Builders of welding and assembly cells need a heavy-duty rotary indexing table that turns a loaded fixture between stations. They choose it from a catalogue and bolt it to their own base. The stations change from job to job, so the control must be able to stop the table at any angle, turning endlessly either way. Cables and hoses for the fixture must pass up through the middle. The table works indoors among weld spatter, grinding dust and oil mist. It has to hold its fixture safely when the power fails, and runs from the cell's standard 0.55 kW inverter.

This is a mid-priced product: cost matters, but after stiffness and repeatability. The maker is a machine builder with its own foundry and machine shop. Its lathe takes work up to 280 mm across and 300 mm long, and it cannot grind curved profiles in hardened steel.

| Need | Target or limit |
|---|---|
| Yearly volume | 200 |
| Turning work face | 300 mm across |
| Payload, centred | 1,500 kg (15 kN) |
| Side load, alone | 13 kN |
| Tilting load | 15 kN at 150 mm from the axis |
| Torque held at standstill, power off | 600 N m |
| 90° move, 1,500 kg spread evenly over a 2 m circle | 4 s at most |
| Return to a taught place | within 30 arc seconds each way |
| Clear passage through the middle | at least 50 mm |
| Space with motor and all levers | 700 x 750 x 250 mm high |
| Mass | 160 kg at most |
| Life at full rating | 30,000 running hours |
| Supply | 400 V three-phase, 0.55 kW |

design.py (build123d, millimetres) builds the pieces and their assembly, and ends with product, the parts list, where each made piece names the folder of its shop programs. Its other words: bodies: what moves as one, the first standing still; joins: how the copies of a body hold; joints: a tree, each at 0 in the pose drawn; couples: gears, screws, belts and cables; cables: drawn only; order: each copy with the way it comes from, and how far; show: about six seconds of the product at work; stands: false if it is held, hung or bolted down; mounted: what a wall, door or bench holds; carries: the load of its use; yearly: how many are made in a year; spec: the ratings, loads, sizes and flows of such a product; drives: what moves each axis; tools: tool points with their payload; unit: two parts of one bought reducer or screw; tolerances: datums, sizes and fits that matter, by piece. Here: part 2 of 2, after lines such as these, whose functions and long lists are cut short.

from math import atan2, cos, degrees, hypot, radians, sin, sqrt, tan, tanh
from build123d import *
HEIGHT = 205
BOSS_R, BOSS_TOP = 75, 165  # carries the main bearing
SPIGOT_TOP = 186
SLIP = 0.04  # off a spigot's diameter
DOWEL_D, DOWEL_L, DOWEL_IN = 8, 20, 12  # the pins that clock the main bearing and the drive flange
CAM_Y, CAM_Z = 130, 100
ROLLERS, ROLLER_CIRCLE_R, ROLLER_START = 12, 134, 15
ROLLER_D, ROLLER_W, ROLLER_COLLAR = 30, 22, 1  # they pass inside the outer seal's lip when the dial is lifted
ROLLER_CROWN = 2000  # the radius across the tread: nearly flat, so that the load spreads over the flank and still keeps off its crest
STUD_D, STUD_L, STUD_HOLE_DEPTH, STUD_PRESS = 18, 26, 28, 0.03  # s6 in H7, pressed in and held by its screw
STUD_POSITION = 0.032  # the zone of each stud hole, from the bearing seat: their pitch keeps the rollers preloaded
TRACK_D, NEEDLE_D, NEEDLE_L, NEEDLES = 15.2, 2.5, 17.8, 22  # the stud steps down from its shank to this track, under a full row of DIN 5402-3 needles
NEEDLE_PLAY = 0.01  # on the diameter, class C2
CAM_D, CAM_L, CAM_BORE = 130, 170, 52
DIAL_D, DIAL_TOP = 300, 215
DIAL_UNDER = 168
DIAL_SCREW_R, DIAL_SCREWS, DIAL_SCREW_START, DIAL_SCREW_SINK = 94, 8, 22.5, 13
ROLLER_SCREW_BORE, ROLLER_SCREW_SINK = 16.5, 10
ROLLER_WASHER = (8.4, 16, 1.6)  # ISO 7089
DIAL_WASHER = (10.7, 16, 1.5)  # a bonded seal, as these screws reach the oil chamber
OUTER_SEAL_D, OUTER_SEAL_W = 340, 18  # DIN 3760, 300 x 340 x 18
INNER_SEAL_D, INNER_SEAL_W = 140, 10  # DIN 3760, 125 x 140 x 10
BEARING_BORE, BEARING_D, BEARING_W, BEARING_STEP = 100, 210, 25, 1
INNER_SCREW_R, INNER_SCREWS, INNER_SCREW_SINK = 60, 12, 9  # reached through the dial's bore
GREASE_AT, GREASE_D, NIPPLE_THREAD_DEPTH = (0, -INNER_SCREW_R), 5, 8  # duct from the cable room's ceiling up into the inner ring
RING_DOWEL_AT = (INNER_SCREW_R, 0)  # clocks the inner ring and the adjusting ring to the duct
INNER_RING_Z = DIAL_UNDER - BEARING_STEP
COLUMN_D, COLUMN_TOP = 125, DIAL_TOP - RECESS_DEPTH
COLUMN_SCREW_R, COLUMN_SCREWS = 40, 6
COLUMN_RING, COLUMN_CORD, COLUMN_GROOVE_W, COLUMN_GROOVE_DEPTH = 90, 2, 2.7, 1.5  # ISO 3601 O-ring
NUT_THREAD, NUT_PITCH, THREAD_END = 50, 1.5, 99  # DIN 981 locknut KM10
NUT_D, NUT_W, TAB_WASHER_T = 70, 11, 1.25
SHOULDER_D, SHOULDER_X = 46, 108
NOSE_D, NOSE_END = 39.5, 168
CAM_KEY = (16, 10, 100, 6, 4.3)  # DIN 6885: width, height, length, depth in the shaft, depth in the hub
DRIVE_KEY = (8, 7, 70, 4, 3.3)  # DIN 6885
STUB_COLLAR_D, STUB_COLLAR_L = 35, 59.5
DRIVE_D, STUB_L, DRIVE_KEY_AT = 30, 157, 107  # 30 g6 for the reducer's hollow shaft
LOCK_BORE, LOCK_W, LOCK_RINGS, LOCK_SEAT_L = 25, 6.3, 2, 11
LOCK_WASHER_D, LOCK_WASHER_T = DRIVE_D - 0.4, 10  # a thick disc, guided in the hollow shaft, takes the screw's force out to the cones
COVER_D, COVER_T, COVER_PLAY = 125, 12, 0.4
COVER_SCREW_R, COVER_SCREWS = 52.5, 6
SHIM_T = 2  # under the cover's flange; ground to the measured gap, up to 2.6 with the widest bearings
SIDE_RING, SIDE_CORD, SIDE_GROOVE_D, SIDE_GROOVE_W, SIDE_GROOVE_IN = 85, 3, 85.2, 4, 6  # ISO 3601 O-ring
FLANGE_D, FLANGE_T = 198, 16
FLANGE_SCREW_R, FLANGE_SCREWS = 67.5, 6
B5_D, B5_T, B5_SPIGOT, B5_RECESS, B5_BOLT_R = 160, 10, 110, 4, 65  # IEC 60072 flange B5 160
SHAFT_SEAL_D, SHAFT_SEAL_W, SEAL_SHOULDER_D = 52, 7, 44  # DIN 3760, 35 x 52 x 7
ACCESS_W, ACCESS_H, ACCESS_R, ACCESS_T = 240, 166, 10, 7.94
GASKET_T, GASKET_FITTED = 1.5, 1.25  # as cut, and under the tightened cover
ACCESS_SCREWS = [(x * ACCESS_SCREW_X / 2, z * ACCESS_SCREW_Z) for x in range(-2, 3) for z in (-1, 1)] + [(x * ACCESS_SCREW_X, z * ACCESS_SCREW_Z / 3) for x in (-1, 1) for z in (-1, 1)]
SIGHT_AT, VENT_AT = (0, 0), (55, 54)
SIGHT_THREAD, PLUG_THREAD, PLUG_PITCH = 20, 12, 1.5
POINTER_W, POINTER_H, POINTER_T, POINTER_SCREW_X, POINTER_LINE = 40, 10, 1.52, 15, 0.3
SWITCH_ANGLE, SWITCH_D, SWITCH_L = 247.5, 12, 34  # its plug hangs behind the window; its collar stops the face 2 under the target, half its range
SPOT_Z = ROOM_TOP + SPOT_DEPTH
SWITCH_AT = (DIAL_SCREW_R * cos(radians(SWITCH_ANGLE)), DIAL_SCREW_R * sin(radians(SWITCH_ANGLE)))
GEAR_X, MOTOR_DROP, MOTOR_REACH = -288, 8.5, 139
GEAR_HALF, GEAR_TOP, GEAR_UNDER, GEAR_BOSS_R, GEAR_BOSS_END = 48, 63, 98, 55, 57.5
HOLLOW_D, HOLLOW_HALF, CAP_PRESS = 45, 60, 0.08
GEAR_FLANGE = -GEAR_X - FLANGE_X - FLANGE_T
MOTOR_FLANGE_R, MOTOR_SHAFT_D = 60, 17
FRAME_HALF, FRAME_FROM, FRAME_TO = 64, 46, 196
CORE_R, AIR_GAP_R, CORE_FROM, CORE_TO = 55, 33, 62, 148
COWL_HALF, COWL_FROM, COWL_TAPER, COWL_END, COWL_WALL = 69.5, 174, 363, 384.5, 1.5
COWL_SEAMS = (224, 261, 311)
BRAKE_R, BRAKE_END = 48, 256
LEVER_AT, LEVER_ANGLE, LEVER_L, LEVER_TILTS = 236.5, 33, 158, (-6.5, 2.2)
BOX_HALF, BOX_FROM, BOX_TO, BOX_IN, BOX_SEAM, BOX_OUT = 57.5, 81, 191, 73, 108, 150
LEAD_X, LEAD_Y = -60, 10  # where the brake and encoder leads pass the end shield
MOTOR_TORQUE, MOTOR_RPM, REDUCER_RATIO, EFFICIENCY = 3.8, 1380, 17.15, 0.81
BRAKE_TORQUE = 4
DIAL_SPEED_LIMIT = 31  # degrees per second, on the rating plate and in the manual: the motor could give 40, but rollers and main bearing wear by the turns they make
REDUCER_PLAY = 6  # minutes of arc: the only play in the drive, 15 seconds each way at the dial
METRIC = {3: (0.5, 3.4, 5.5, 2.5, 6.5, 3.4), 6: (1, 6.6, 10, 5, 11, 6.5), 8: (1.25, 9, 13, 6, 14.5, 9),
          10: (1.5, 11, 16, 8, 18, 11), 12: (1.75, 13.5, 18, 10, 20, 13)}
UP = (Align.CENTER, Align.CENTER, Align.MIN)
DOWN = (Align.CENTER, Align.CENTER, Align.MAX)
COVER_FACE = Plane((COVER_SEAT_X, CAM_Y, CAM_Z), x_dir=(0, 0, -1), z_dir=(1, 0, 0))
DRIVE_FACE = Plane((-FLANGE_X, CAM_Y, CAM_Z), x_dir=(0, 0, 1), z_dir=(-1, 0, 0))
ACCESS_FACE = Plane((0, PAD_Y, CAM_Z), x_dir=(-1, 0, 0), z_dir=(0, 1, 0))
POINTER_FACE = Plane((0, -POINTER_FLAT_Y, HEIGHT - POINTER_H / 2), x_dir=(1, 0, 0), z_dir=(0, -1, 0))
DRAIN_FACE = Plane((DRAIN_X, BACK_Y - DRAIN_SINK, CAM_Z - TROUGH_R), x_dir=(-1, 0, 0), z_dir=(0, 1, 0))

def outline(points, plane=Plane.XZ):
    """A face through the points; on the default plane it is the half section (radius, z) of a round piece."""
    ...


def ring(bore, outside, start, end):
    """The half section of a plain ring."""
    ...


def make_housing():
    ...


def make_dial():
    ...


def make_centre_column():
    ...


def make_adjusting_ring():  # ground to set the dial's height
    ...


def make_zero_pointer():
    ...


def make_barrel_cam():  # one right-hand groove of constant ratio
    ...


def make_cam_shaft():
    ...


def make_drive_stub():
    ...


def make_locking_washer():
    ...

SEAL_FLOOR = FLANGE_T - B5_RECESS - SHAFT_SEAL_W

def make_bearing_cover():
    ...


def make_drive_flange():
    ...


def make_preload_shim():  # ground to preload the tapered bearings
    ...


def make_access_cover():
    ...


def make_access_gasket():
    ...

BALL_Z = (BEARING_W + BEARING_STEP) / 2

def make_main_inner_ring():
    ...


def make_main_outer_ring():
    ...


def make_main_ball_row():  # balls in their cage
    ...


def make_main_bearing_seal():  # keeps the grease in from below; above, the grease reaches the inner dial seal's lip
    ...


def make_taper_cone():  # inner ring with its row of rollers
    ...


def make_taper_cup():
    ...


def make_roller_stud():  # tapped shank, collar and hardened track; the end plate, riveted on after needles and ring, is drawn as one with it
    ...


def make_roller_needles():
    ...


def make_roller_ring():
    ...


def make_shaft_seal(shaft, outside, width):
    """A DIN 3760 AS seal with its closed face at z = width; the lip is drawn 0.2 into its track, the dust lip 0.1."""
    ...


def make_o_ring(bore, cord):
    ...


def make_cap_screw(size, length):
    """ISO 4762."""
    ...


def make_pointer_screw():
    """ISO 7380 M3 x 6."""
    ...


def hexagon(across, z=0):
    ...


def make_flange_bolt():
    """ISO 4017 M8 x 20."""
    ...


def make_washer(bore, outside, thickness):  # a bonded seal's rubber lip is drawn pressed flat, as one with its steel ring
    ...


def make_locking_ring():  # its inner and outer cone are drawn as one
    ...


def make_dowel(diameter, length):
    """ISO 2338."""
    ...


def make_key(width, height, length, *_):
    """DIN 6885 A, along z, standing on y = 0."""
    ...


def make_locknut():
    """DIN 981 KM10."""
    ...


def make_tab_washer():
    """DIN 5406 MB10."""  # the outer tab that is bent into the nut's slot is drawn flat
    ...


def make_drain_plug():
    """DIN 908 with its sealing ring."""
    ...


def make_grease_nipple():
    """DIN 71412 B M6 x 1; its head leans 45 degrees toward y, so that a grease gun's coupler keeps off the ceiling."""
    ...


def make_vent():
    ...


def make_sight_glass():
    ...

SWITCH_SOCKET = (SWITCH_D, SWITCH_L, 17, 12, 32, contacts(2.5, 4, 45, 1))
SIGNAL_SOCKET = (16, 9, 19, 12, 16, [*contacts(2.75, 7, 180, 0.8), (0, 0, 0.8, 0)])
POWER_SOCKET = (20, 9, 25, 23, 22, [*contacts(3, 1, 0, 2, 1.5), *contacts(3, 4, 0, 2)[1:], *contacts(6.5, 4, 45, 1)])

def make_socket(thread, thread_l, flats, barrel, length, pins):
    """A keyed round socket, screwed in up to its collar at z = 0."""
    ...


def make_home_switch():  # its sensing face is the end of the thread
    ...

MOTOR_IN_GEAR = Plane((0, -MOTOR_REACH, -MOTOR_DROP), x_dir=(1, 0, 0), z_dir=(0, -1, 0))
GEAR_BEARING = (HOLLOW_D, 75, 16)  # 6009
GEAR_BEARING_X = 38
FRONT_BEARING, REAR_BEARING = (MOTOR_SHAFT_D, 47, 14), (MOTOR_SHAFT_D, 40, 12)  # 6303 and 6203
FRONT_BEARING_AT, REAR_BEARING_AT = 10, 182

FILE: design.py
def make_reducer_case():
    side = [(GEAR_TOP, -GEAR_UNDER), (GEAR_TOP, 50), (50, GEAR_TOP), (-49, GEAR_TOP), (-60, 58), (-76, 31), (-90, -MOTOR_DROP),
            (-134, -50), (-134, -90), (-137, -90), (-137, -GEAR_UNDER)]
    front = [(-GEAR_HALF, -GEAR_UNDER), (GEAR_HALF, -GEAR_UNDER), (GEAR_HALF, 33), (32, GEAR_TOP), (-32, GEAR_TOP), (-GEAR_HALF, 33)]
    rib = [(50, 65), (-86, 65), (-97, 62), (-103, 55), (-110, 52), (-126, 51), (-126, 0), (50, 0)]
    with BuildPart() as case:
        extrude(outline(side, Plane.YZ), amount=GEAR_HALF, both=True)
        extrude(outline(front), amount=MOTOR_REACH, both=True, mode=Mode.INTERSECT)
        # Neck and motor flange, lifting rib, side bosses, B5 flange
        revolve(MOTOR_IN_GEAR.location * outline([(0, 0), (MOTOR_FLANGE_R, 0), (MOTOR_FLANGE_R, -14), (49, -18), (43, -65), (43, -80), (0, -80)]),
                axis=Axis(MOTOR_IN_GEAR.origin, (0, 1, 0)))
        extrude(outline(rib, Plane.YZ), amount=6, both=True)
        with Locations(Plane.YZ), Locations((-86, 49)):
            Cylinder(10, 14, mode=Mode.SUBTRACT)
        face, back = GEAR_FLANGE, GEAR_FLANGE - B5_T
        revolve(outline([(-GEAR_BOSS_END, 0), (-GEAR_BOSS_END, GEAR_BOSS_R), (GEAR_BOSS_END, GEAR_BOSS_R), (GEAR_BOSS_END, 50), (back, 50), (back, B5_D / 2),
                         (face, B5_D / 2), (face, (B5_SPIGOT - SLIP) / 2), (face + 3.5, (B5_SPIGOT - SLIP) / 2), (face + 3.5, 0)]), axis=Axis.X)
        with Locations(Plane.YZ.offset(face)), PolarLocations(B5_BOLT_R, 4, 45):
            Cylinder(METRIC[8][1] / 2, B5_T, align=DOWN, mode=Mode.SUBTRACT)
        # Oil plug in its spot face
        with Locations(Plane.YZ.offset(38)), Locations((-44, 46)):
            Cylinder(11, 12, align=UP, mode=Mode.SUBTRACT)
            Cylinder(7.5, 5, align=UP)
        with BuildSketch(Plane.YZ.offset(43)), Locations((-44, 46)):
            RegularPolygon(3, 6, major_radius=False)
        extrude(amount=-4, mode=Mode.SUBTRACT)
        # Gear room, bearing seats and the way through for the hollow shaft
        with BuildSketch(Plane.YZ), Locations((0, -17)):
            RectangleRounded(112, 146, 30)
        extrude(amount=30, both=True, mode=Mode.SUBTRACT)
        with Locations(MOTOR_IN_GEAR):
            Cylinder(34, 90, align=DOWN, mode=Mode.SUBTRACT)
        seat, lip = GEAR_BEARING_X + GEAR_BEARING[2], HOLLOW_D / 2 + 0.2
        revolve(outline([(-HOLLOW_HALF, 0), (-HOLLOW_HALF, lip), (-seat, lip), (-seat, GEAR_BEARING[1] / 2), (seat, GEAR_BEARING[1] / 2), (seat, lip),
                         (GEAR_BOSS_END, lip), (GEAR_BOSS_END, 42), (face + 4, 42), (face + 4, 0)]), axis=Axis.X, mode=Mode.SUBTRACT)
    return case.part


def make_reducer_output():  # hollow shaft with the bevel wheel
    r, bore = HOLLOW_D / 2, DRIVE_D / 2
    with BuildPart() as output:
        revolve(outline([(-HOLLOW_HALF, bore), (HOLLOW_HALF - 1, bore), (HOLLOW_HALF, bore + 1), (HOLLOW_HALF, r), (GEAR_BEARING_X, r), (GEAR_BEARING_X, 26), (-10.5, 26),
                         (-10.5, 32), (-15.5, 51), (-27, 51), (-27, 26), (-GEAR_BEARING_X, 26), (-GEAR_BEARING_X, r), (-HOLLOW_HALF, r)]), axis=Axis.X)
        Box(2 * HOLLOW_HALF, bore + DRIVE_KEY[4], DRIVE_KEY[0], align=(Align.CENTER, Align.MIN, Align.CENTER), mode=Mode.SUBTRACT)
    return output.part


def make_reducer_cap():  # closes the turning hollow shaft against fingers
    r = (DRIVE_D + CAP_PRESS) / 2
    with BuildPart() as cap:
        revolve(outline([(-HOLLOW_HALF - 2, 0), (-HOLLOW_HALF - 2, 19), (-HOLLOW_HALF, 20), (-HOLLOW_HALF, r), (7 - HOLLOW_HALF, r), (8 - HOLLOW_HALF, r - 0.5),
                         (8 - HOLLOW_HALF, r - 2), (-HOLLOW_HALF, r - 2), (-HOLLOW_HALF, 0)]), axis=Axis.X)
    return cap.part


def make_reducer_input():
    with BuildPart() as pinion:
        revolve(outline([(MOTOR_SHAFT_D / 2, -4), (15, -4), (15, -34), (11, -38), (11, -88), (14.5, -89), (10, -107), (0, -107), (0, -30), (MOTOR_SHAFT_D / 2, -30)]), axis=Axis.Z)
    return pinion.part


def make_ball_bearing(bore, outside, width):  # sealed
    r, o = bore / 2, outside / 2
    a, b = r + 0.3 * (o - r), o - 0.3 * (o - r)
    with BuildPart() as bearing:
        revolve(outline([(r, 0), (a, 0), (a, 1), (b, 1), (b, 0), (o, 0), (o, width), (b, width), (b, width - 1), (a, width - 1), (a, width), (r, width)]), axis=Axis.Z)
    return bearing.part


def octagon(z, half, flat, crown, corner):
    """The motor's section: a square of that half width with its corners cut off and rounded, and its sides crowned."""
    edge = half - crown
    quarter = [Vector(edge, -flat), Vector(half, 0), Vector(edge, flat), Vector(flat, edge)]
    with BuildSketch(Plane.XY.offset(z)) as section:
        with BuildLine():
            for turn in (0, 90, 180, 270):
                a, b, c, d = (p.rotate(Axis.Z, turn) for p in quarter)
                if crown:
                    ThreePointArc(a, b, c)
                else:
                    Line(a, c)
                Line(c, d)
        make_face()
        fillet(section.vertices(), corner)
    return section.sketch


def make_motor_frame():
    with BuildPart() as frame:
        revolve(outline([(0, 0), (MOTOR_FLANGE_R, 0), (MOTOR_FLANGE_R, 9), (44, 9), (46, 20), (58, 31), (62, 34), (62, FRAME_FROM), (0, FRAME_FROM)]), axis=Axis.Z)
        extrude(octagon(FRAME_FROM, FRAME_HALF, 36, 0, 15), amount=FRAME_TO - FRAME_FROM)
        with Locations((-BOX_IN, 0, BOX_FROM + 5)):
            Box(BOX_IN - CORE_R + 10, 85, BOX_TO - BOX_FROM - 5, align=(Align.MIN, Align.CENTER, Align.MIN))
        # Ribs behind the frame's corners, flange screws and the breather
        with Locations((0, 0, FRAME_FROM)), PolarLocations(58, 4, 45):
            Box(14, 16, 12, align=DOWN)
        with Locations((0, 0, 9)), PolarLocations(52, 4):
            Cylinder(4, 3, align=UP)
        with BuildSketch(Plane((0, 0, 22), x_dir=(0, 0, 1), z_dir=(sin(radians(24)), cos(radians(24)), 0)).offset(40)) as breather:
            RegularPolygon(8, 6, major_radius=False)
        extrude(amount=19)
        with Locations(breather.workplanes[0].offset(19)):
            Cylinder(5, 5, align=UP)
        # Room for the stator, bearing seats, and the ways to the terminal box
        gap = MOTOR_SHAFT_D / 2 + 0.3
        front, rear = FRONT_BEARING[1] / 2, REAR_BEARING[1] / 2
        revolve(outline([(0, 0), (gap, 0), (gap, FRONT_BEARING_AT), (front, FRONT_BEARING_AT), (front, 28), (44, 28), (CORE_R, 38), (CORE_R, 180), (rear, 180),
                         (rear, REAR_BEARING_AT + REAR_BEARING[2]), (gap, REAR_BEARING_AT + REAR_BEARING[2]), (gap, FRAME_TO), (0, FRAME_TO)]), axis=Axis.Z, mode=Mode.SUBTRACT)
        with Locations((-CORE_R, 0, 157)):
            Box(40, 50, 44, mode=Mode.SUBTRACT)
        with Locations((LEAD_X, LEAD_Y, FRAME_TO), (LEAD_X, -LEAD_Y, FRAME_TO)):
            Hole(3.2, 20)
    return frame.part


def make_motor_stator():  # laminations and winding heads
    with BuildPart() as stator:
        revolve(ring(2 * AIR_GAP_R, 2 * CORE_R, CORE_FROM, CORE_TO), axis=Axis.Z)
        with BuildSketch(Plane.XZ), Locations((43, (CORE_FROM + CORE_TO) / 2)):
            RectangleRounded(15, CORE_TO - CORE_FROM + 40, 6)
        revolve(axis=Axis.Z)
    return stator.part


FAN_AT, FAN_W = 325, 30


def make_motor_rotor():
    r, cage = MOTOR_SHAFT_D / 2, AIR_GAP_R - 0.4
    front = FRONT_BEARING_AT + FRONT_BEARING[2]
    with BuildPart() as rotor:
        revolve(outline([(0, -30), (r, -30), (r, front), (11, front), (11, CORE_FROM), (22, CORE_FROM), (22, CORE_FROM - 8), (cage - 1, CORE_FROM - 8), (cage, CORE_FROM),
                         (cage, CORE_TO), (cage - 1, CORE_TO + 8), (22, CORE_TO + 8), (22, CORE_TO), (11, CORE_TO), (11, REAR_BEARING_AT), (r, REAR_BEARING_AT),
                         (r, FAN_AT + FAN_W), (0, FAN_AT + FAN_W)]), axis=Axis.Z)
    return rotor.part


def make_brake_disc():
    with BuildPart() as disc:
        revolve(outline([(MOTOR_SHAFT_D / 2, FRAME_TO + 2), (26, FRAME_TO + 2), (26, FRAME_TO + 0.2), (39, FRAME_TO + 0.2), (39, FRAME_TO + 10),
                         (14, FRAME_TO + 10), (14, FRAME_TO + 20), (MOTOR_SHAFT_D / 2, FRAME_TO + 20)]), axis=Axis.Z)
    return disc.part


def make_brake():
    """Armature, magnet and the yoke of the hand release with its two rods."""
    with BuildPart() as brake:
        revolve(ring(32, 2 * BRAKE_R, FRAME_TO + 10.2, FRAME_TO + 17), axis=Axis.Z)
        revolve(ring(32, 2 * BRAKE_R, FRAME_TO + 17.4, BRAKE_END), axis=Axis.Z)
        revolve(ring(48, 72, FRAME_TO + 17.4, FRAME_TO + 20), axis=Axis.Z, mode=Mode.SUBTRACT)
        with Locations((0, 0, FRAME_TO)), PolarLocations(43.5, 3):
            Cylinder(3.5, 30, align=UP)
        with Locations(Location((0, 0, LEVER_AT), (0, 0, LEVER_ANGLE))):
            Cylinder(BRAKE_R + 6, 20, arc_size=180, align=(Align.CENTER, Align.MIN, Align.CENTER))
            Cylinder(16, 20, mode=Mode.SUBTRACT)
            for tilt in LEVER_TILTS:
                with Locations(Rot(tilt - 90, 0, 0)):
                    with Locations((0, 0, BRAKE_R)):
                        Cylinder(4, LEVER_L - BRAKE_R, align=UP)
                    with Locations((0, 0, LEVER_L)):
                        Cylinder(5, 2, align=DOWN)
    return brake.part


ENCODER_R, ENCODER_L = 29, 44


def make_encoder_case():
    with BuildPart() as case:
        revolve(ring(MOTOR_SHAFT_D + 0.6, 2 * ENCODER_R, BRAKE_END, BRAKE_END + ENCODER_L), axis=Axis.Z)
        revolve(ring(MOTOR_SHAFT_D, 2 * ENCODER_R - 4, BRAKE_END + 8, BRAKE_END + ENCODER_L - 3), axis=Axis.Z, mode=Mode.SUBTRACT)
        with Locations((-ENCODER_R, -LEAD_Y, BRAKE_END + 30)):
            Cylinder(3, 14, rotation=(0, 90, 0), mode=Mode.SUBTRACT)
    return case.part


def make_encoder_disc():
    with BuildPart() as disc:
        revolve(ring(MOTOR_SHAFT_D, 24, BRAKE_END + 10, BRAKE_END + 18), axis=Axis.Z)
        revolve(ring(MOTOR_SHAFT_D, 48, BRAKE_END + 18, BRAKE_END + 19), axis=Axis.Z)
    return disc.part


def make_encoder_board():
    with BuildPart() as board:
        revolve(ring(22, 2 * ENCODER_R - 4, BRAKE_END + 22, BRAKE_END + 23.6), axis=Axis.Z)
        with Locations((0, 19, BRAKE_END + 22)):
            Box(8, 8, 2, align=DOWN)
        with Locations((-15, -LEAD_Y, BRAKE_END + 23.6)):
            Box(6, 12, 9, align=UP)
    return board.part


def make_fan():
    with BuildPart() as fan:
        revolve(ring(MOTOR_SHAFT_D, 30, FAN_AT, FAN_AT + FAN_W), axis=Axis.Z)
        revolve(ring(MOTOR_SHAFT_D, 100, FAN_AT, FAN_AT + 2), axis=Axis.Z)
        with Locations((0, 0, FAN_AT)), PolarLocations(37, 9):
            Box(46, 2, FAN_W - 4, align=UP)
    return fan.part


def cowl_section(z, less=0):
    return octagon(z, COWL_HALF - less, 42 - 0.4 * less, 4, 24 - less)


def cowl_end_section(z, less=0):
    return octagon(z, 47.5 - less, 29 - 0.5 * less, 2.5, 18)


def make_fan_cowl():
    with BuildPart() as cowl:
        extrude(cowl_section(COWL_FROM), amount=COWL_TAPER - COWL_FROM)
        loft([cowl_section(COWL_TAPER), cowl_end_section(COWL_END)])
        for seam in COWL_SEAMS:
            extrude(cowl_section(seam, -1) - cowl_section(seam, 0.6), amount=1.2, mode=Mode.SUBTRACT)
        with Locations((0, COWL_HALF, COWL_FROM)):
            Box(1.2, 1.2, COWL_SEAMS[1] - COWL_FROM, align=UP, mode=Mode.SUBTRACT)
        extrude(cowl_end_section(COWL_END, 5), amount=-1, mode=Mode.SUBTRACT)
        extrude(cowl_section(COWL_FROM, COWL_WALL), amount=COWL_TAPER - 1 - COWL_FROM, mode=Mode.SUBTRACT)
        loft([cowl_section(COWL_TAPER - 1, COWL_WALL), cowl_end_section(COWL_END - 2.5, 1)], mode=Mode.SUBTRACT)
        # Air slots round the taper, the way out for the release rods, the notch for the terminal box
        with BuildSketch(Plane.XY.offset(COWL_TAPER + 2.5)):
            for turn in (0, 90, 180, 270):
                with PolarLocations(66, 9, turn - 30, 67.5):
                    Rectangle(36, 2.4)
        extrude(amount=COWL_END - COWL_TAPER - 6, mode=Mode.SUBTRACT)
        with Locations(Location((0, 0, LEVER_AT - 3), (0, 0, LEVER_ANGLE))), Locations((0, 75, 0)):
            Box(10, 24, 26, mode=Mode.SUBTRACT)
        with Locations((-COWL_HALF, 0, COWL_FROM)):
            Box(24, 86, BOX_TO + 0.5 - COWL_FROM, align=UP, mode=Mode.SUBTRACT)
        with Locations((0, 0, COWL_FROM + 10)), PolarLocations(FRAME_HALF, 3, -90, 270):
            Box(COWL_HALF - FRAME_HALF - 1, 12, 12, align=(Align.MIN, Align.CENTER, Align.CENTER))
    return cowl.part


BOX_MID, BOX_L, BOX_WALL = (BOX_FROM + BOX_TO) / 2, BOX_TO - BOX_FROM, 3
POWER_SOCKET_Y, SIGNAL_SOCKET_Y, SOCKET_X = -10, -38, -90
EARTH_Y, EARTH_Z, EARTH_D, EARTH_BOSS = 38, 97, 5, 4
EARTH_FACE = Plane((-BOX_IN - BOX_WALL - EARTH_BOSS, EARTH_Y, EARTH_Z), x_dir=(0, 0, 1), z_dir=(-1, 0, 0))


def box_section(x, more=0, corner=8):
    """The terminal box's outline, on a plane that faces away from the motor."""
    with BuildSketch(Plane((-x, 0, BOX_MID), x_dir=(0, 0, 1), z_dir=(-1, 0, 0))) as section:
        RectangleRounded(BOX_L + 2 * more, 2 * (BOX_HALF + more), corner)
    return section.sketch


def make_terminal_box():
    with BuildPart() as box:
        extrude(box_section(BOX_IN), amount=BOX_SEAM - BOX_IN)
        with Locations(*[(3 - BOX_SEAM, y * (BOX_HALF - 2), z) for y in (1, -1) for z in (BOX_FROM + 3, BOX_TO - 3)]):
            Cylinder(5, 6, rotation=(0, 90, 0))
        extrude(box_section(BOX_IN + BOX_WALL, -BOX_WALL), amount=BOX_SEAM - BOX_IN, mode=Mode.SUBTRACT)
        with Locations((-BOX_IN, 0, 157)):
            Box(10, 50, 44, mode=Mode.SUBTRACT)
        with Locations(EARTH_FACE):
            Cylinder(6, EARTH_BOSS, align=DOWN)
            Hole(EARTH_D / 2, EARTH_BOSS + 2)
        # Slotted blanking plug on top, and the holes of the two sockets
        with Locations(Plane((-BOX_IN - 15, BOX_HALF, 160), x_dir=(0, 0, 1), z_dir=(0, 1, 0))):
            Cone(13.5, 11, 4, align=UP)
            with Locations((0, 0, 4)):
                Box(18, 2, 1.5, align=DOWN, mode=Mode.SUBTRACT)
        for y, thread in ((POWER_SOCKET_Y, POWER_SOCKET[0]), (SIGNAL_SOCKET_Y, SIGNAL_SOCKET[0])):
            with Locations((SOCKET_X, y, BOX_FROM)):
                Cylinder(thread / 2, BOX_WALL, align=UP, mode=Mode.SUBTRACT)
    return box.part


def make_terminal_lid():
    corners = [(-BOX_OUT, y * (BOX_HALF - 4), BOX_MID + z * (BOX_L / 2 - 4)) for y in (1, -1) for z in (1, -1)]
    with BuildPart() as lid:
        extrude(box_section(BOX_SEAM, 2), amount=3)
        extrude(box_section(BOX_SEAM, 0.5), amount=BOX_OUT - BOX_SEAM)
        extrude(box_section(BOX_SEAM, -BOX_WALL), amount=BOX_OUT - BOX_SEAM - 11, mode=Mode.SUBTRACT)
        with Locations(*corners):
            Box(16, 17, 17, mode=Mode.SUBTRACT)
        with Locations(*[(x + 8, 0.97 * y, BOX_MID + 0.97 * (z - BOX_MID)) for x, y, z in corners]):
            Cylinder(3.5, 4, rotation=(0, -90, 0), align=UP)
    return lid.part


def make_earth_stud():  # in the bare metal of the box, with room for the lug between its two nuts
    with BuildPart() as stud:
        Cylinder(EARTH_D / 2, EARTH_BOSS + 2, align=DOWN)
        Cylinder(EARTH_D / 2, 12, align=UP)
        for z in (0, 5):
            extrude(hexagon(8, z), amount=4)
        Cylinder(5, 1, align=UP)
    return stud.part


def make_terminal_board():  # six winding studs and two for the thermistor
    with BuildPart() as board:
        with Locations(Plane((-BOX_IN - BOX_WALL, 0, 116), x_dir=(0, 0, 1), z_dir=(-1, 0, 0))):
            Box(30, 52, 10, align=UP)
            with GridLocations(16, 12, 2, 4):
                Cylinder(2, 20, align=UP)
    return board.part


def make_brake_rectifier():
    with BuildPart() as rectifier:
        with Locations((-BOX_IN - BOX_WALL - 10, 40, 145)):
            Box(20, 22, 56)
    return rectifier.part


# ---------------------------------------------------------------- places

CAM_TURN = Rot(ROLLERS * ROLLER_START, 0, 0)  # at 0 a roller stands in the middle of the cam
ON_CAM = Pos(0, CAM_Y, CAM_Z) * CAM_TURN
TO_COVER, TO_DRIVE = ON_CAM * Rot(0, 90, 0), ON_CAM * Rot(0, -90, 0)  # z runs out along the cam shaft
COVER, DRIVE, ACCESS, POINTER = COVER_FACE.location * Pos(0, 0, SHIM_T), DRIVE_FACE.location, ACCESS_FACE.location, POINTER_FACE.location
ACCESS_OUT = ACCESS * Pos(0, 0, GASKET_FITTED + ACCESS_T)
GEAR = Pos(GEAR_X, CAM_Y, CAM_Z)
MOTOR = GEAR * MOTOR_IN_GEAR.location
FLIP = Rot(180, 0, 0)
LOCK_SEAT = TO_DRIVE * Pos(0, 0, NOSE_END + STUB_L - LOCK_SEAT_L)


def round_the(radius, count, start=0, z=0):
    return [Rot(0, 0, start + 360 * k / count) * Pos(radius, 0, z) for k in range(count)]


if __name__ == "__main__":
    m6x20, m6x25 = (make_cap_screw(6, length) for length in (20, 25))
    m8x20, m8x25, m8x35 = (make_cap_screw(8, length) for length in (20, 25, 35))
    m10x25, m10x40 = (make_cap_screw(10, length) for length in (25, 40))
    stud, needles, roller, bolt, pointer_screw = make_roller_stud(), make_roller_needles(), make_roller_ring(), make_flange_bolt(), make_pointer_screw()
    roller_washer, dial_washer = make_washer(*ROLLER_WASHER), make_washer(*DIAL_WASHER)
    cone, cup, locknut, tab_washer = make_taper_cone(), make_taper_cup(), make_locknut(), make_tab_washer()
    side_ring, gear_bearing, locking_ring = make_o_ring(SIDE_RING, SIDE_CORD), make_ball_bearing(*GEAR_BEARING), make_locking_ring()
    rollers = round_the(ROLLER_CIRCLE_R, ROLLERS, ROLLER_START, DIAL_UNDER)
    roller_screws = round_the(ROLLER_CIRCLE_R, ROLLERS, ROLLER_START, DIAL_TOP - ROLLER_SCREW_SINK)
    dial_screws = round_the(DIAL_SCREW_R, DIAL_SCREWS, SWITCH_ANGLE, DIAL_TOP - DIAL_SCREW_SINK)
    shaft_ends = (TO_COVER, TO_DRIVE)

    assembly = Compound(children=[
        make_housing(),  # Housing-1
        Pos(0, 0, BOSS_TOP) * make_adjusting_ring(),  # Adjusting ring-1
        Pos(0, 0, INNER_RING_Z) * make_main_inner_ring(),  # Main bearing inner ring-1
        Pos(0, 0, INNER_RING_Z) * make_main_ball_row(),  # Main bearing balls-1
        Pos(0, 0, INNER_RING_Z) * make_main_outer_ring(),  # Main bearing outer ring-1
        Pos(0, 0, INNER_RING_Z) * make_main_bearing_seal(),  # Main bearing seal-1
        Pos(*RING_DOWEL_AT, BOSS_TOP - DOWEL_IN) * make_dowel(DOWEL_D, DOWEL_L),  # Ring dowel-1
        Pos(*GREASE_AT, SPOT_Z) * FLIP * make_grease_nipple(),  # Grease nipple-1
        *[at * m8x35 for at in round_the(INNER_SCREW_R, INNER_SCREWS, ROLLER_START, INNER_RING_Z + BEARING_W - INNER_SCREW_SINK)],  # Inner ring screw
        Pos(0, 0, DIAL_UNDER) * make_dial(),  # Dial-1
        *[at * dial_washer for at in dial_screws],  # Dial washer
        *[at * Pos(0, 0, DIAL_WASHER[2]) * m10x25 for at in dial_screws[1:]],  # Dial screw
        dial_screws[0] * Pos(0, 0, DIAL_WASHER[2]) * m10x40,  # Home target screw-1
        *[at * stud for at in rollers],  # Roller stud
        *[at * needles for at in rollers],  # Roller needles
        *[at * roller for at in rollers],  # Roller ring
        *[at * roller_washer for at in roller_screws],  # Roller washer
        *[at * Pos(0, 0, ROLLER_WASHER[2]) * m8x25 for at in roller_screws],  # Roller screw
        Pos(0, 0, SPIGOT_TOP - COLUMN_GROOVE_DEPTH / 2) * make_o_ring(COLUMN_RING, COLUMN_CORD),  # Column O-ring-1
        Pos(0, 0, SPIGOT_TOP) * make_centre_column(),  # Centre column-1
        *[at * m6x25 for at in round_the(COLUMN_SCREW_R, COLUMN_SCREWS, 0, COLUMN_TOP - METRIC[6][5])],  # Column screw
        Pos(0, 0, COLUMN_TOP - INNER_SEAL_W) * make_shaft_seal(COLUMN_D, INNER_SEAL_D, INNER_SEAL_W),  # Inner dial seal-1
        Pos(0, 0, HEIGHT - OUTER_SEAL_W) * make_shaft_seal(DIAL_D, OUTER_SEAL_D, OUTER_SEAL_W),  # Outer dial seal-1
        ON_CAM * make_barrel_cam(),  # Barrel cam-1
        TO_COVER * make_cam_shaft(),  # Cam shaft-1
        TO_COVER * Pos(0, CAM_BORE / 2 - CAM_KEY[3], 0) * make_key(*CAM_KEY),  # Cam key-1
        TO_DRIVE * Pos(0, 0, NOSE_END) * make_drive_stub(),  # Drive stub-1
        TO_DRIVE * Pos(0, DRIVE_D / 2 - DRIVE_KEY[3], NOSE_END + DRIVE_KEY_AT) * make_key(*DRIVE_KEY),  # Drive key-1
        *[LOCK_SEAT * Pos(0, 0, k * LOCK_W) * locking_ring for k in range(LOCK_RINGS)],  # Locking ring

        LOCK_SEAT * Pos(0, 0, LOCK_RINGS * LOCK_W) * make_locking_washer(),  # Locking washer-1
        LOCK_SEAT * Pos(0, 0, LOCK_RINGS * LOCK_W + LOCK_WASHER_T) * m10x25,  # Locking screw-1
        *[end * Pos(0, 0, CAM_L / 2) * tab_washer for end in shaft_ends],  # Tab washer
        *[end * Pos(0, 0, CAM_L / 2 + TAB_WASHER_T) * locknut for end in shaft_ends],  # Locknut
        *[end * Pos(0, 0, SHOULDER_X) * cone for end in shaft_ends],  # Taper bearing cone
        *[end * Pos(0, 0, SHOULDER_X) * cup for end in shaft_ends],  # Taper bearing cup
        COVER_FACE.location * make_preload_shim(),  # Preload shim-1
        COVER * make_bearing_cover(),  # Bearing cover-1
        *[face * Pos(0, 0, -SIDE_GROOVE_IN - SIDE_GROOVE_W / 2) * side_ring for face in (COVER, DRIVE)],  # Cover O-ring
        *[COVER * at * m6x20 for at in round_the(COVER_SCREW_R, COVER_SCREWS, 0, COVER_T - METRIC[6][5])],  # Cover screw
        DRIVE * make_drive_flange(),  # Drive flange-1
        DRIVE * Pos(0, FLANGE_SCREW_R, -DOWEL_IN) * make_dowel(DOWEL_D, DOWEL_L),  # Flange dowel-1
        *[DRIVE * at * m8x20 for at in round_the(FLANGE_SCREW_R, FLANGE_SCREWS, 0, FLANGE_T - METRIC[8][5])],  # Flange screw
        DRIVE * Pos(0, 0, SEAL_FLOOR) * make_shaft_seal(STUB_COLLAR_D, SHAFT_SEAL_D, SHAFT_SEAL_W),  # Shaft seal-1
        ACCESS * make_access_gasket(),  # Access gasket-1
        ACCESS * Pos(0, 0, GASKET_FITTED) * make_access_cover(),  # Access cover-1
        *[ACCESS_OUT * Pos(*at) * m6x20 for at in ACCESS_SCREWS],  # Access screw
        DRAIN_FACE.location * make_drain_plug(),  # Drain plug-1
        ACCESS_OUT * Pos(*SIGHT_AT) * make_sight_glass(),  # Sight glass-1
        ACCESS_OUT * Pos(*VENT_AT) * make_vent(),  # Vent-1
        POINTER * make_zero_pointer(),  # Zero pointer-1
        *[POINTER * Pos(way * POINTER_SCREW_X, 0, POINTER_T) * pointer_screw for way in (1, -1)],  # Pointer screw
        Pos(*SWITCH_AT, SPOT_Z) * FLIP * make_home_switch(),  # Home switch-1
        GEAR * make_reducer_case(),  # Reducer case-1
        GEAR * CAM_TURN * make_reducer_output(),  # Reducer output-1
        GEAR * make_reducer_cap(),  # Reducer cap-1
        *[GEAR * Rot(0, way, 0) * Pos(0, 0, GEAR_BEARING_X) * gear_bearing for way in (90, -90)],  # Reducer bearing
        MOTOR * make_reducer_input(),  # Reducer input-1
        *[DRIVE * at * bolt for at in round_the(B5_BOLT_R, 4, 45, FLANGE_T + B5_T)],  # Reducer bolt
        MOTOR * make_motor_frame(),  # Motor frame-1
        MOTOR * make_motor_stator(),  # Motor stator-1
        MOTOR * make_motor_rotor(),  # Motor rotor-1
        MOTOR * Pos(0, 0, FRONT_BEARING_AT) * make_ball_bearing(*FRONT_BEARING),  # Motor front bearing-1
        MOTOR * Pos(0, 0, REAR_BEARING_AT) * make_ball_bearing(*REAR_BEARING),  # Motor rear bearing-1
        MOTOR * make_brake_disc(),  # Brake disc-1
        MOTOR * make_brake(),  # Brake-1
        MOTOR * make_encoder_case(),  # Encoder case-1
        MOTOR * make_encoder_disc(),  # Encoder disc-1
        MOTOR * make_encoder_board(),  # Encoder board-1
        MOTOR * make_fan(),  # Fan-1
        MOTOR * make_fan_cowl(),  # Fan cowl-1
        MOTOR * make_terminal_box(),  # Terminal box-1
        MOTOR * make_terminal_lid(),  # Terminal lid-1
        MOTOR * make_terminal_board(),  # Terminal board-1
        MOTOR * EARTH_FACE.location * make_earth_stud(),  # Earth stud-1
        MOTOR * make_brake_rectifier(),  # Brake rectifier-1
        MOTOR * Pos(SOCKET_X, POWER_SOCKET_Y, BOX_FROM) * FLIP * make_socket(*POWER_SOCKET),  # Power socket-1
        MOTOR * Pos(SOCKET_X, SIGNAL_SOCKET_Y, BOX_FROM) * FLIP * make_socket(*SIGNAL_SOCKET),  # Encoder socket-1
    ])


# ---------------------------------------------------------------- product

PAINT, DARK = "#d3d9e2 paint", "#7d7d79"
GEARMOTOR = (f"helical-bevel gearbox size 37, i = {REDUCER_RATIO}, backlash {REDUCER_PLAY} arcmin, flange 160, with asynchronous servo motor 71M 400 V 0.55 kW, "
             f"thermistor, brake {BRAKE_TORQUE} N m, absolute encoder, M23 power socket of 4 + 4 poles and M12 encoder socket of 8")
# Main bearing and rollers are made to order by a bearing maker: no catalogue has the dial's hole circle or a tapped shank
MAIN_BEARING = "four-point contact slewing bearing 100 x 210 x 26, preloaded, sealed below, with grease way, drilled to order"
TAPER_BEARING = "tapered roller bearing 32008 X"
ROLLER = (f"stud cam follower {ROLLER_D} x {ROLLER_W}, crowned R{ROLLER_CROWN}, full row of {NEEDLES} needles {NEEDLE_D} x {NEEDLE_L} on a {TRACK_D} track, "
          f"play {NEEDLE_PLAY}, graded by 0.01, shank {STUD_D} s6 tapped M8, made to order")
SHAFT_SEAL = "radial shaft seal DIN 3760 AS {} x {} x {} NBR, greased between its lips"
X_WAY, Y_WAY, Z_WAY = [1, 0, 0], [0, 1, 0], [0, 0, 1]
DRIVE_WAY, FRONT_WAY, DOWN_WAY = [-1, 0, 0], [0, -1, 0], [0, 0, -1]


def copies(name, count):
    return [f"{name}-{k + 1}" for k in range(count)]


def thread(male, size, pitch, start, end, x=0, y=0):
    return {"male": male, "d": size, "pitch": pitch, "from": [x, y, start], "to": [x, y, end]}


def bought(name, grams, finish="steel", material="steel", **more):
    return {"bought": name, "grams": grams, "finish": finish, "material": material, **more}


def put(names, way, travel):
    return {"put": [names] if isinstance(names, str) else names, "from": way, "travel": travel}


def motor_lead(diameter, finish, *points):
    """A lead inside the gearmotor, through points and directions in the motor's own axes."""
    return {"d": diameter, "finish": finish, "through": [["frame", list((MOTOR * Pos(*at)).position), [way[0], -way[2], way[1]]] for at, way in points]}


GEARMOTOR_PARTS = {
    "Reducer case": (9900, PAINT, "cast iron"), "Reducer output": (1800, "steel", "steel"), "Reducer input": (360, "steel", "steel"),
    "Reducer bearing": (240, "steel", "steel"), "Motor frame": (2300, PAINT, "aluminium"), "Motor stator": (4100, "copper", "steel"),
    "Motor rotor": (2700, "steel", "steel"), "Motor front bearing": (115, "steel", "steel"), "Motor rear bearing": (65, "steel", "steel"),
    "Brake disc": (150, "dark grey plastic", "steel"), "Brake": (2100, "zinc steel", "steel"), "Encoder case": (110, "aluminium", "aluminium"),
    "Encoder disc": (20, "chrome", "steel"), "Encoder board": (10, "green plastic", "FR4"), "Fan": (60, "black plastic", "PA6"),
    "Fan cowl": (600, PAINT, "aluminium"), "Terminal box": (200, PAINT, "aluminium"), "Terminal lid": (300, PAINT, "aluminium"),
    "Terminal board": (50, "brown plastic", "bakelite"), "Brake rectifier": (40, "black plastic", "PA6"),
    "Earth stud": (6, "brass", "brass"), "Power socket": (50, "nickel", "brass"), "Encoder socket": (20, "nickel", "brass")}
GEARMOTOR_COPIES = [f"{name}-1" for name in GEARMOTOR_PARTS] + ["Reducer bearing-2"]
SHAFT_COPIES = ["Cam shaft-1", "Cam key-1", "Drive stub-1"]
BEARING_COPIES = [f"Main bearing {part}-1" for part in ("inner ring", "balls", "outer ring", "seal")]
RATED_TORQUE = round(MOTOR_TORQUE * REDUCER_RATIO * ROLLERS * EFFICIENCY, -1)

product = {
    "name": "Barrel-cam rotary indexing table",
    "yearly": 200,
    "pieces": {
        "Housing": {"folder": "housing", "material": "cast iron", "finish": PAINT},
        "Dial": {"folder": "dial", "material": "alloy steel 42CrMo4", "finish": "chrome"},
        "Centre column": {"folder": "centre_column", "material": "steel C45", "finish": "chrome"},
        "Adjusting ring": {"folder": "adjusting_ring", "material": "steel C45", "finish": "steel"},
        "Barrel cam": {"folder": "barrel_cam", "material": "wear steel 450 HB", "finish": "steel"},
        "Cam shaft": {"folder": "cam_shaft", "material": "alloy steel 42CrMo4", "finish": "steel"},
        "Drive stub": {"folder": "drive_stub", "material": "alloy steel 42CrMo4", "finish": "steel"},
        "Locking washer": {"folder": "locking_washer", "material": "alloy steel 42CrMo4", "finish": "blackened steel"},
        "Bearing cover": {"folder": "bearing_cover", "material": "steel C45", "finish": PAINT},
        "Preload shim": {"folder": "preload_shim", "material": "steel C45", "finish": "steel"},
        "Drive flange": {"folder": "drive_flange", "material": "cast iron", "finish": DARK + " paint"},
        "Access cover": {"folder": "access_cover", "material": "mild steel S235", "finish": PAINT},
        "Access gasket": {"folder": "access_gasket", "material": "rubber NBR", "finish": "black rubber"},
        "Zero pointer": {"folder": "zero_pointer", "material": "brass C260", "finish": "brass"},
        "Main bearing inner ring": bought(MAIN_BEARING, 1450),
        "Main bearing seal": bought(MAIN_BEARING, 5, "black rubber", "rubber NBR"),
        "Main bearing balls": bought(MAIN_BEARING, 465, "chrome"),
        "Main bearing outer ring": bought(MAIN_BEARING, 2490, threads=[
            thread(False, 10, 1.5, BEARING_STEP + BEARING_W, BEARING_STEP, *list(at.position)[:2]) for at in round_the(DIAL_SCREW_R, DIAL_SCREWS, DIAL_SCREW_START)]),
        "Taper bearing cone": bought("cone of " + TAPER_BEARING, 185),
        "Taper bearing cup": bought("cup of " + TAPER_BEARING, 95),
        "Roller stud": bought(ROLLER, 87, threads=[thread(False, 8, 1.25, STUD_L, STUD_L - 18)]),
        "Roller needles": bought(ROLLER, 15, "chrome"),
        "Roller ring": bought(ROLLER, 62, "chrome"),
        "Outer dial seal": bought(SHAFT_SEAL.format(DIAL_D, OUTER_SEAL_D, OUTER_SEAL_W), 480, DARK + " rubber", "rubber NBR"),
        "Inner dial seal": bought(SHAFT_SEAL.format(COLUMN_D, INNER_SEAL_D, INNER_SEAL_W), 50, DARK + " rubber", "rubber NBR"),
        "Shaft seal": bought(SHAFT_SEAL.format(STUB_COLLAR_D, SHAFT_SEAL_D, SHAFT_SEAL_W), 13, DARK + " rubber", "rubber NBR"),
        "Column O-ring": {"bought": f"ORING {COLUMN_RING}x{COLUMN_CORD}", "material": "rubber NBR"},
        "Cover O-ring": {"bought": f"ORING {SIDE_RING}x{SIDE_CORD}", "material": "rubber NBR"},
        "Cam key": bought("parallel key DIN 6885 A 16 x 10 x 100", 121),
        "Drive key": bought("parallel key DIN 6885 A 8 x 7 x 70", 30),
        "Locking ring": bought("cone locking element 25 x 30 x 6.3", 10),
        "Reducer cap": bought("plastic plug for a 30 bore", 5, "black plastic", "PA6"),
        "Locknut": bought("locknut DIN 981 KM10", 140, threads=[thread(False, NUT_THREAD, NUT_PITCH, 0, NUT_W)]),
        "Tab washer": bought("tab washer DIN 5406 MB10", 16),
        "Ring dowel": {"bought": f"ISO2338 {DOWEL_D}x{DOWEL_L}"},
        "Flange dowel": {"bought": f"ISO2338 {DOWEL_D}x{DOWEL_L}"},
        # All screws are grade 10.9 and go in with medium thread locker
        "Inner ring screw": {"bought": "ISO4762 M8x35", "finish": "blackened steel"},
        "Dial screw": {"bought": "ISO4762 M10x25", "finish": "zinc steel"},
        "Home target screw": {"bought": "ISO4762 M10x40", "finish": "zinc steel"},
        "Roller screw": {"bought": "ISO4762 M8x25", "finish": "zinc steel"},
        "Roller washer": {"bought": "ISO7089 M8", "finish": "zinc steel"},
        "Locking screw": {"bought": "ISO4762 M10x25", "finish": "blackened steel"},
        "Dial washer": bought("bonded seal washer 10.7 x 16 x 1.5, steel with NBR lip", 1, "zinc steel"),
        "Column screw": {"bought": "ISO4762 M6x25", "finish": "zinc steel"},
        "Cover screw": {"bought": "ISO4762 M6x20", "finish": "zinc steel"},
        "Flange screw": {"bought": "ISO4762 M8x20", "finish": "blackened steel"},
        "Access screw": {"bought": "ISO4762 M6x20", "finish": "zinc steel"},
        "Reducer bolt": {"bought": "ISO4017 M8x20"},
        "Pointer screw": {"bought": "ISO7380 M3x6", "finish": "zinc steel"},
        "Drain plug": bought("magnetic screw plug DIN 908 M12 x 1.5 with sealing ring", 15, "zinc steel", threads=[thread(True, PLUG_THREAD, PLUG_PITCH, 0, -10.5)]),
        "Vent": bought("breather valve M12 x 1.5 with sealing ring", 28, "brass", "brass", threads=[thread(True, PLUG_THREAD, PLUG_PITCH, 0, -9)]),
        "Sight glass": bought("oil sight glass M20 x 1.5 with sealing ring", 30, "brass", "brass", threads=[thread(True, SIGHT_THREAD, PLUG_PITCH, 0, -9)]),
        "Grease nipple": bought("grease nipple DIN 71412 B M6 x 1", 9, "zinc steel", threads=[thread(True, 6, 1, 0, -5.5)]),
        "Home switch": bought("inductive proximity switch M12 x 1 x 34 with sealing stop collar and 4-pole M12 plug, range 4 mm, 24 V PNP, short-circuit proof, oil-tight",
                              35, "nickel", "brass", threads=[thread(True, SWITCH_D, 1, 0, -SWITCH_L)]),
        **{name: bought(GEARMOTOR, *facts) for name, facts in GEARMOTOR_PARTS.items()},
    },
    # The roller rings spin on their needles, and the main bearing's balls run round at half speed; here they go with dial and frame
    "bodies": {
        "frame": ["Housing-1"],
        "dial": ["Dial-1", "Main bearing outer ring-1", "Main bearing seal-1", "Inner dial seal-1", "Home target screw-1", *copies("Dial screw", DIAL_SCREWS - 1), *copies("Dial washer", DIAL_SCREWS),
                 *[copy for name in ("Roller stud", "Roller needles", "Roller ring", "Roller washer", "Roller screw") for copy in copies(name, ROLLERS)]],
        "cam": ["Barrel cam-1", *SHAFT_COPIES, "Drive key-1", "Reducer output-1", "Reducer cap-1", *copies("Locking ring", LOCK_RINGS), "Locking washer-1", "Locking screw-1",
                *copies("Tab washer", 2), *copies("Locknut", 2), *copies("Taper bearing cone", 2)],
        "rotor": ["Motor rotor-1", "Reducer input-1", "Brake disc-1", "Encoder disc-1", "Fan-1"],
    },
    "joins": [
        ["Drive stub-1", "Cam shaft-1", "press"], ["Flange dowel-1", "Housing-1", "press"], ["Ring dowel-1", "Housing-1", "press"],
        *[[stud, "Dial-1", "press"] for stud in copies("Roller stud", ROLLERS)],
        ["Cam key-1", "Cam shaft-1", "press"], ["Drive key-1", "Drive stub-1", "press"],
        ["Taper bearing cone-1", "Cam shaft-1", "press"], ["Taper bearing cone-2", "Cam shaft-1", "press"],
        ["Taper bearing cup-1", "Bearing cover-1", "press"], ["Taper bearing cup-2", "Drive flange-1", "press"], ["Reducer cap-1", "Reducer output-1", "press"],
        ["Outer dial seal-1", "Housing-1", "press"], ["Shaft seal-1", "Drive flange-1", "press"], ["Inner dial seal-1", "Dial-1", "press"],
    ],
    # Before its screws are tightened, the dial is clocked on the main bearing to 0.01 of run-out at its ground rim
    "tolerances": {
        "Dial": {"general": "ISO 2768-mK", "datums": [[DIAL_SCREW_R, 0, BEARING_W], [BEARING_D / 2, 0, BEARING_W / 2]],
                 "features": [{"at": list(at.position), "size": "H7", "position": STUD_POSITION} for at in round_the(ROLLER_CIRCLE_R, ROLLERS, ROLLER_START, STUD_L / 2)]},
    },
    "joints": [
        {"name": "dial", "type": "hinge", "on": "frame", "moves": "dial", "at": [0, 0, INNER_RING_Z + BALL_Z], "axis": Z_WAY},
        {"name": "cam", "type": "hinge", "on": "frame", "moves": "cam", "at": [0, CAM_Y, CAM_Z], "axis": X_WAY},
        {"name": "rotor", "type": "hinge", "on": "frame", "moves": "rotor", "at": list((MOTOR * Pos(0, 0, CORE_FROM)).position), "axis": Y_WAY},
    ],
    "couples": [
        {"follows": "cam", "drive": "dial", "ratio": ROLLERS, "between": ["Barrel cam-1", "Roller ring-3"]},
        {"follows": "rotor", "drive": "cam", "ratio": REDUCER_RATIO, "between": ["Reducer input-1", "Reducer output-1"], "unit": True},
    ],
    "drives": [{"joint": "dial", "by": ["Motor stator-1", "Motor rotor-1"], "rated": RATED_TORQUE, "peak": 1.5 * RATED_TORQUE,
                "speed": min(DIAL_SPEED_LIMIT, round(6 * MOTOR_RPM / REDUCER_RATIO / ROLLERS)), "brake": True}],
    "tools": [{"on": "Dial-1", "at": [0, 0, DIAL_TOP], "payload_kg": 1500}],
    "carries": [{"on": ["Dial-1"], "newtons": 15000}],
    # Supply, from the cabinet with its fuses, inverter, braking resistor and safety relay; the stop button ramps down, removes torque and closes the brake:
    #   400 V three-phase, 1.6 A rated, 2.4 A peak: power socket, three 2 mm pins - terminal board - stator
    #   protective earth: power socket, leading 2 mm pin - earth stud; box, frame, reducer and housing are bolted together on bare faces
    #   230 V, 0.2 A, from the brake contactor: power socket, two 1 mm pins - rectifier - brake coil
    #   thermistor, to the inverter's input: power socket, two 1 mm pins - terminal board - stator
    #   12 V, 0.1 A, from the inverter's encoder input: encoder socket, eight pins - encoder board
    #   24 V, 0.2 A, from the inverter's digital input: the cabinet's cord comes up through the open floor, or the window, and plugs onto the home switch
    # The cores of one circuit are drawn as one lead
    "cables": [
        {"d": 5, "finish": "black rubber", "through": [["frame", [*SWITCH_AT, 0], Z_WAY], ["frame", [*SWITCH_AT, SPOT_Z - SWITCH_SOCKET[4] + 2], Z_WAY]]},
        motor_lead(5, "black rubber", ((SOCKET_X, POWER_SOCKET_Y, BOX_FROM + 9), (0, 0, 1)), ((SOCKET_X, POWER_SOCKET_Y + 3, 106), (0, 0, 1))),
        motor_lead(6, "orange plastic", ((SOCKET_X, 5, 126), (0, 0, 1)), ((-70, 1, 152), (1, 0, 0.2)), ((-50.5, 0, 156), (1, 0, 0))),
        motor_lead(3, "#9acd32 plastic", ((SOCKET_X + 5.5, POWER_SOCKET_Y + 4, BOX_FROM + 9), (0, 0.5, 1)), ((SOCKET_X + 5.5, 10, EARTH_Z), (0, 1, 0)),
                   ((SOCKET_X + 5.5, EARTH_Y - EARTH_D / 2, EARTH_Z), (0, 1, 0))),
        motor_lead(2, "white plastic", ((SOCKET_X, POWER_SOCKET_Y - 6.5, BOX_FROM + 9), (0, 0, 1)), ((SOCKET_X, -18, 106), (0, 0, 1))),
        motor_lead(2, "white plastic", ((SOCKET_X, -18, 126), (0, 0, 1)), ((-72, -8, 146), (1, 0.2, 0.4)), ((-50.5, -6, 153), (1, 0, 0))),
        motor_lead(3, "black rubber", ((SOCKET_X - 5.5, POWER_SOCKET_Y + 4, BOX_FROM + 9), (0, 0.5, 1)), ((SOCKET_X - 5.5, 18, 99), (0, 1, 0.2)), ((SOCKET_X - 2, 40, 117), (0, 0, 1))),
        motor_lead(3, "red plastic", ((-85, 29, 165), (0, -1, 0)), ((-72, 16, 166), (1, -0.4, 0)), ((LEAD_X, LEAD_Y, 178), (0, 0, 1)), ((LEAD_X, LEAD_Y, 208), (0, 0, 1)),
                   ((-47, LEAD_Y, 220), (1, 0, 0))),
        motor_lead(5, "green plastic", ((SOCKET_X, SIGNAL_SOCKET_Y, BOX_FROM + 9), (0, 0, 1)), ((SOCKET_X, -32, 130), (0, 0.3, 1)), ((-74, -14, 160), (1, 0.3, 0.6)),
                   ((LEAD_X, -LEAD_Y, 179), (0, 0, 1)), ((LEAD_X, -LEAD_Y, 264), (0, 0, 1)), ((-38, -LEAD_Y, BRAKE_END + 30), (1, 0, 0)), ((-18, -LEAD_Y, BRAKE_END + 30), (1, 0, 0))),
    ],
    # The cam lies on its tray until flange and cover carry the shaft; the second cone goes on warm. The locknuts are tightened and locked
    # only once the dial is on and the flanks mark evenly; then 1.8 litres of oil go in at the vent
    "order": [
        {"put": ["Housing-1"]},
        put("Home switch-1", DOWN_WAY, 170), put("Grease nipple-1", DOWN_WAY, 140),
        put("Barrel cam-1", Y_WAY, 200),
        {"group": "shaft", "steps": [{"put": ["Cam shaft-1"]}, put("Drive stub-1", DRIVE_WAY, 45), put("Cam key-1", FRONT_WAY, 15),
                                     put("Tab washer-2", DRIVE_WAY, 260), put("Locknut-2", DRIVE_WAY, 260), put("Taper bearing cone-2", DRIVE_WAY, 240)]},
        put("@shaft", DRIVE_WAY, 330),
        put("Flange dowel-1", DRIVE_WAY, 20),
        {"group": "flange", "steps": [{"put": ["Drive flange-1"]}, put("Taper bearing cup-2", X_WAY, 25), put("Cover O-ring-2", X_WAY, 80), put("Shaft seal-1", DRIVE_WAY, 20)]},
        put("@flange", DRIVE_WAY, 230), put(copies("Flange screw", FLANGE_SCREWS), DRIVE_WAY, 35),
        put("Tab washer-1", X_WAY, 110), put("Locknut-1", X_WAY, 110), put("Taper bearing cone-1", X_WAY, 80),
        {"group": "cover", "steps": [{"put": ["Bearing cover-1"]}, put("Taper bearing cup-1", DRIVE_WAY, 25), put("Preload shim-1", DRIVE_WAY, 65), put("Cover O-ring-1", DRIVE_WAY, 60)]},
        put("@cover", X_WAY, 80), put(copies("Cover screw", COVER_SCREWS), X_WAY, 30),
        put("Ring dowel-1", Z_WAY, 50), put("Adjusting ring-1", Z_WAY, 50), put("Outer dial seal-1", Z_WAY, 35),
        {"group": "dial", "steps": [{"put": ["Dial-1"]}, put(BEARING_COPIES, DOWN_WAY, 35),
                                    put(copies("Dial washer", DIAL_SCREWS), Z_WAY, 20), put([*copies("Dial screw", DIAL_SCREWS - 1), "Home target screw-1"], Z_WAY, 60),
                                    *[put([f"Roller {part}-{k + 1}" for part in ("stud", "needles", "ring")], DOWN_WAY, 35) for k in range(ROLLERS)],
                                    put(copies("Roller washer", ROLLERS), Z_WAY, 20), put(copies("Roller screw", ROLLERS), Z_WAY, 40)]},
        put("@dial", Z_WAY, 70), put(copies("Inner ring screw", INNER_SCREWS), Z_WAY, 75),
        put("Inner dial seal-1", Z_WAY, 25), put("Column O-ring-1", Z_WAY, 40), put("Centre column-1", Z_WAY, 40), put(copies("Column screw", COLUMN_SCREWS), Z_WAY, 45),
        put("Access gasket-1", Y_WAY, 45), put("Access cover-1", Y_WAY, 45), put(copies("Access screw", len(ACCESS_SCREWS)), Y_WAY, 55),
        put(["Drain plug-1", "Sight glass-1", "Vent-1"], Y_WAY, 45),
        put("Drive key-1", FRONT_WAY, 15),
        put(GEARMOTOR_COPIES, DRIVE_WAY, 140),
        {"put": ["Reducer bolt-1", "Reducer bolt-4"], "path": [[-20.3, 0, 0], [0, 0, 100]]}, {"put": ["Reducer bolt-2", "Reducer bolt-3"], "path": [[-20.3, 0, 0], [0, 0, -75]]},
        *[put(name, DRIVE_WAY, 40) for name in (*copies("Locking ring", LOCK_RINGS), "Locking washer-1", "Locking screw-1", "Reducer cap-1")],
        put("Zero pointer-1", FRONT_WAY, 10), put(copies("Pointer screw", 2), FRONT_WAY, 10),
    ],
    "show": [{"move": {"dial": 90}, "seconds": 3.6}, {"move": {"dial": 90}, "seconds": 0.4}, {"move": {"dial": 180}, "seconds": 3.6}],
    "stands": False,
    "mounted": ["Housing-1"],
    "spec": {
        "grams": 135000,
        "volts": 400, "watts": 550,
        "loads": [{"on": "Dial-1", "newtons": 15000, "way": DOWN_WAY}, {"on": "Dial-1", "newtons": 13000, "way": X_WAY}, {"joint": "dial", "newton_metres": 600},
                  {"on": "Dial-1", "newtons": 15000, "way": DOWN_WAY, "at": [0, -DIAL_D / 2, DIAL_TOP]}],  # at the rim, the rated tilt of 2250 N m
    },
}
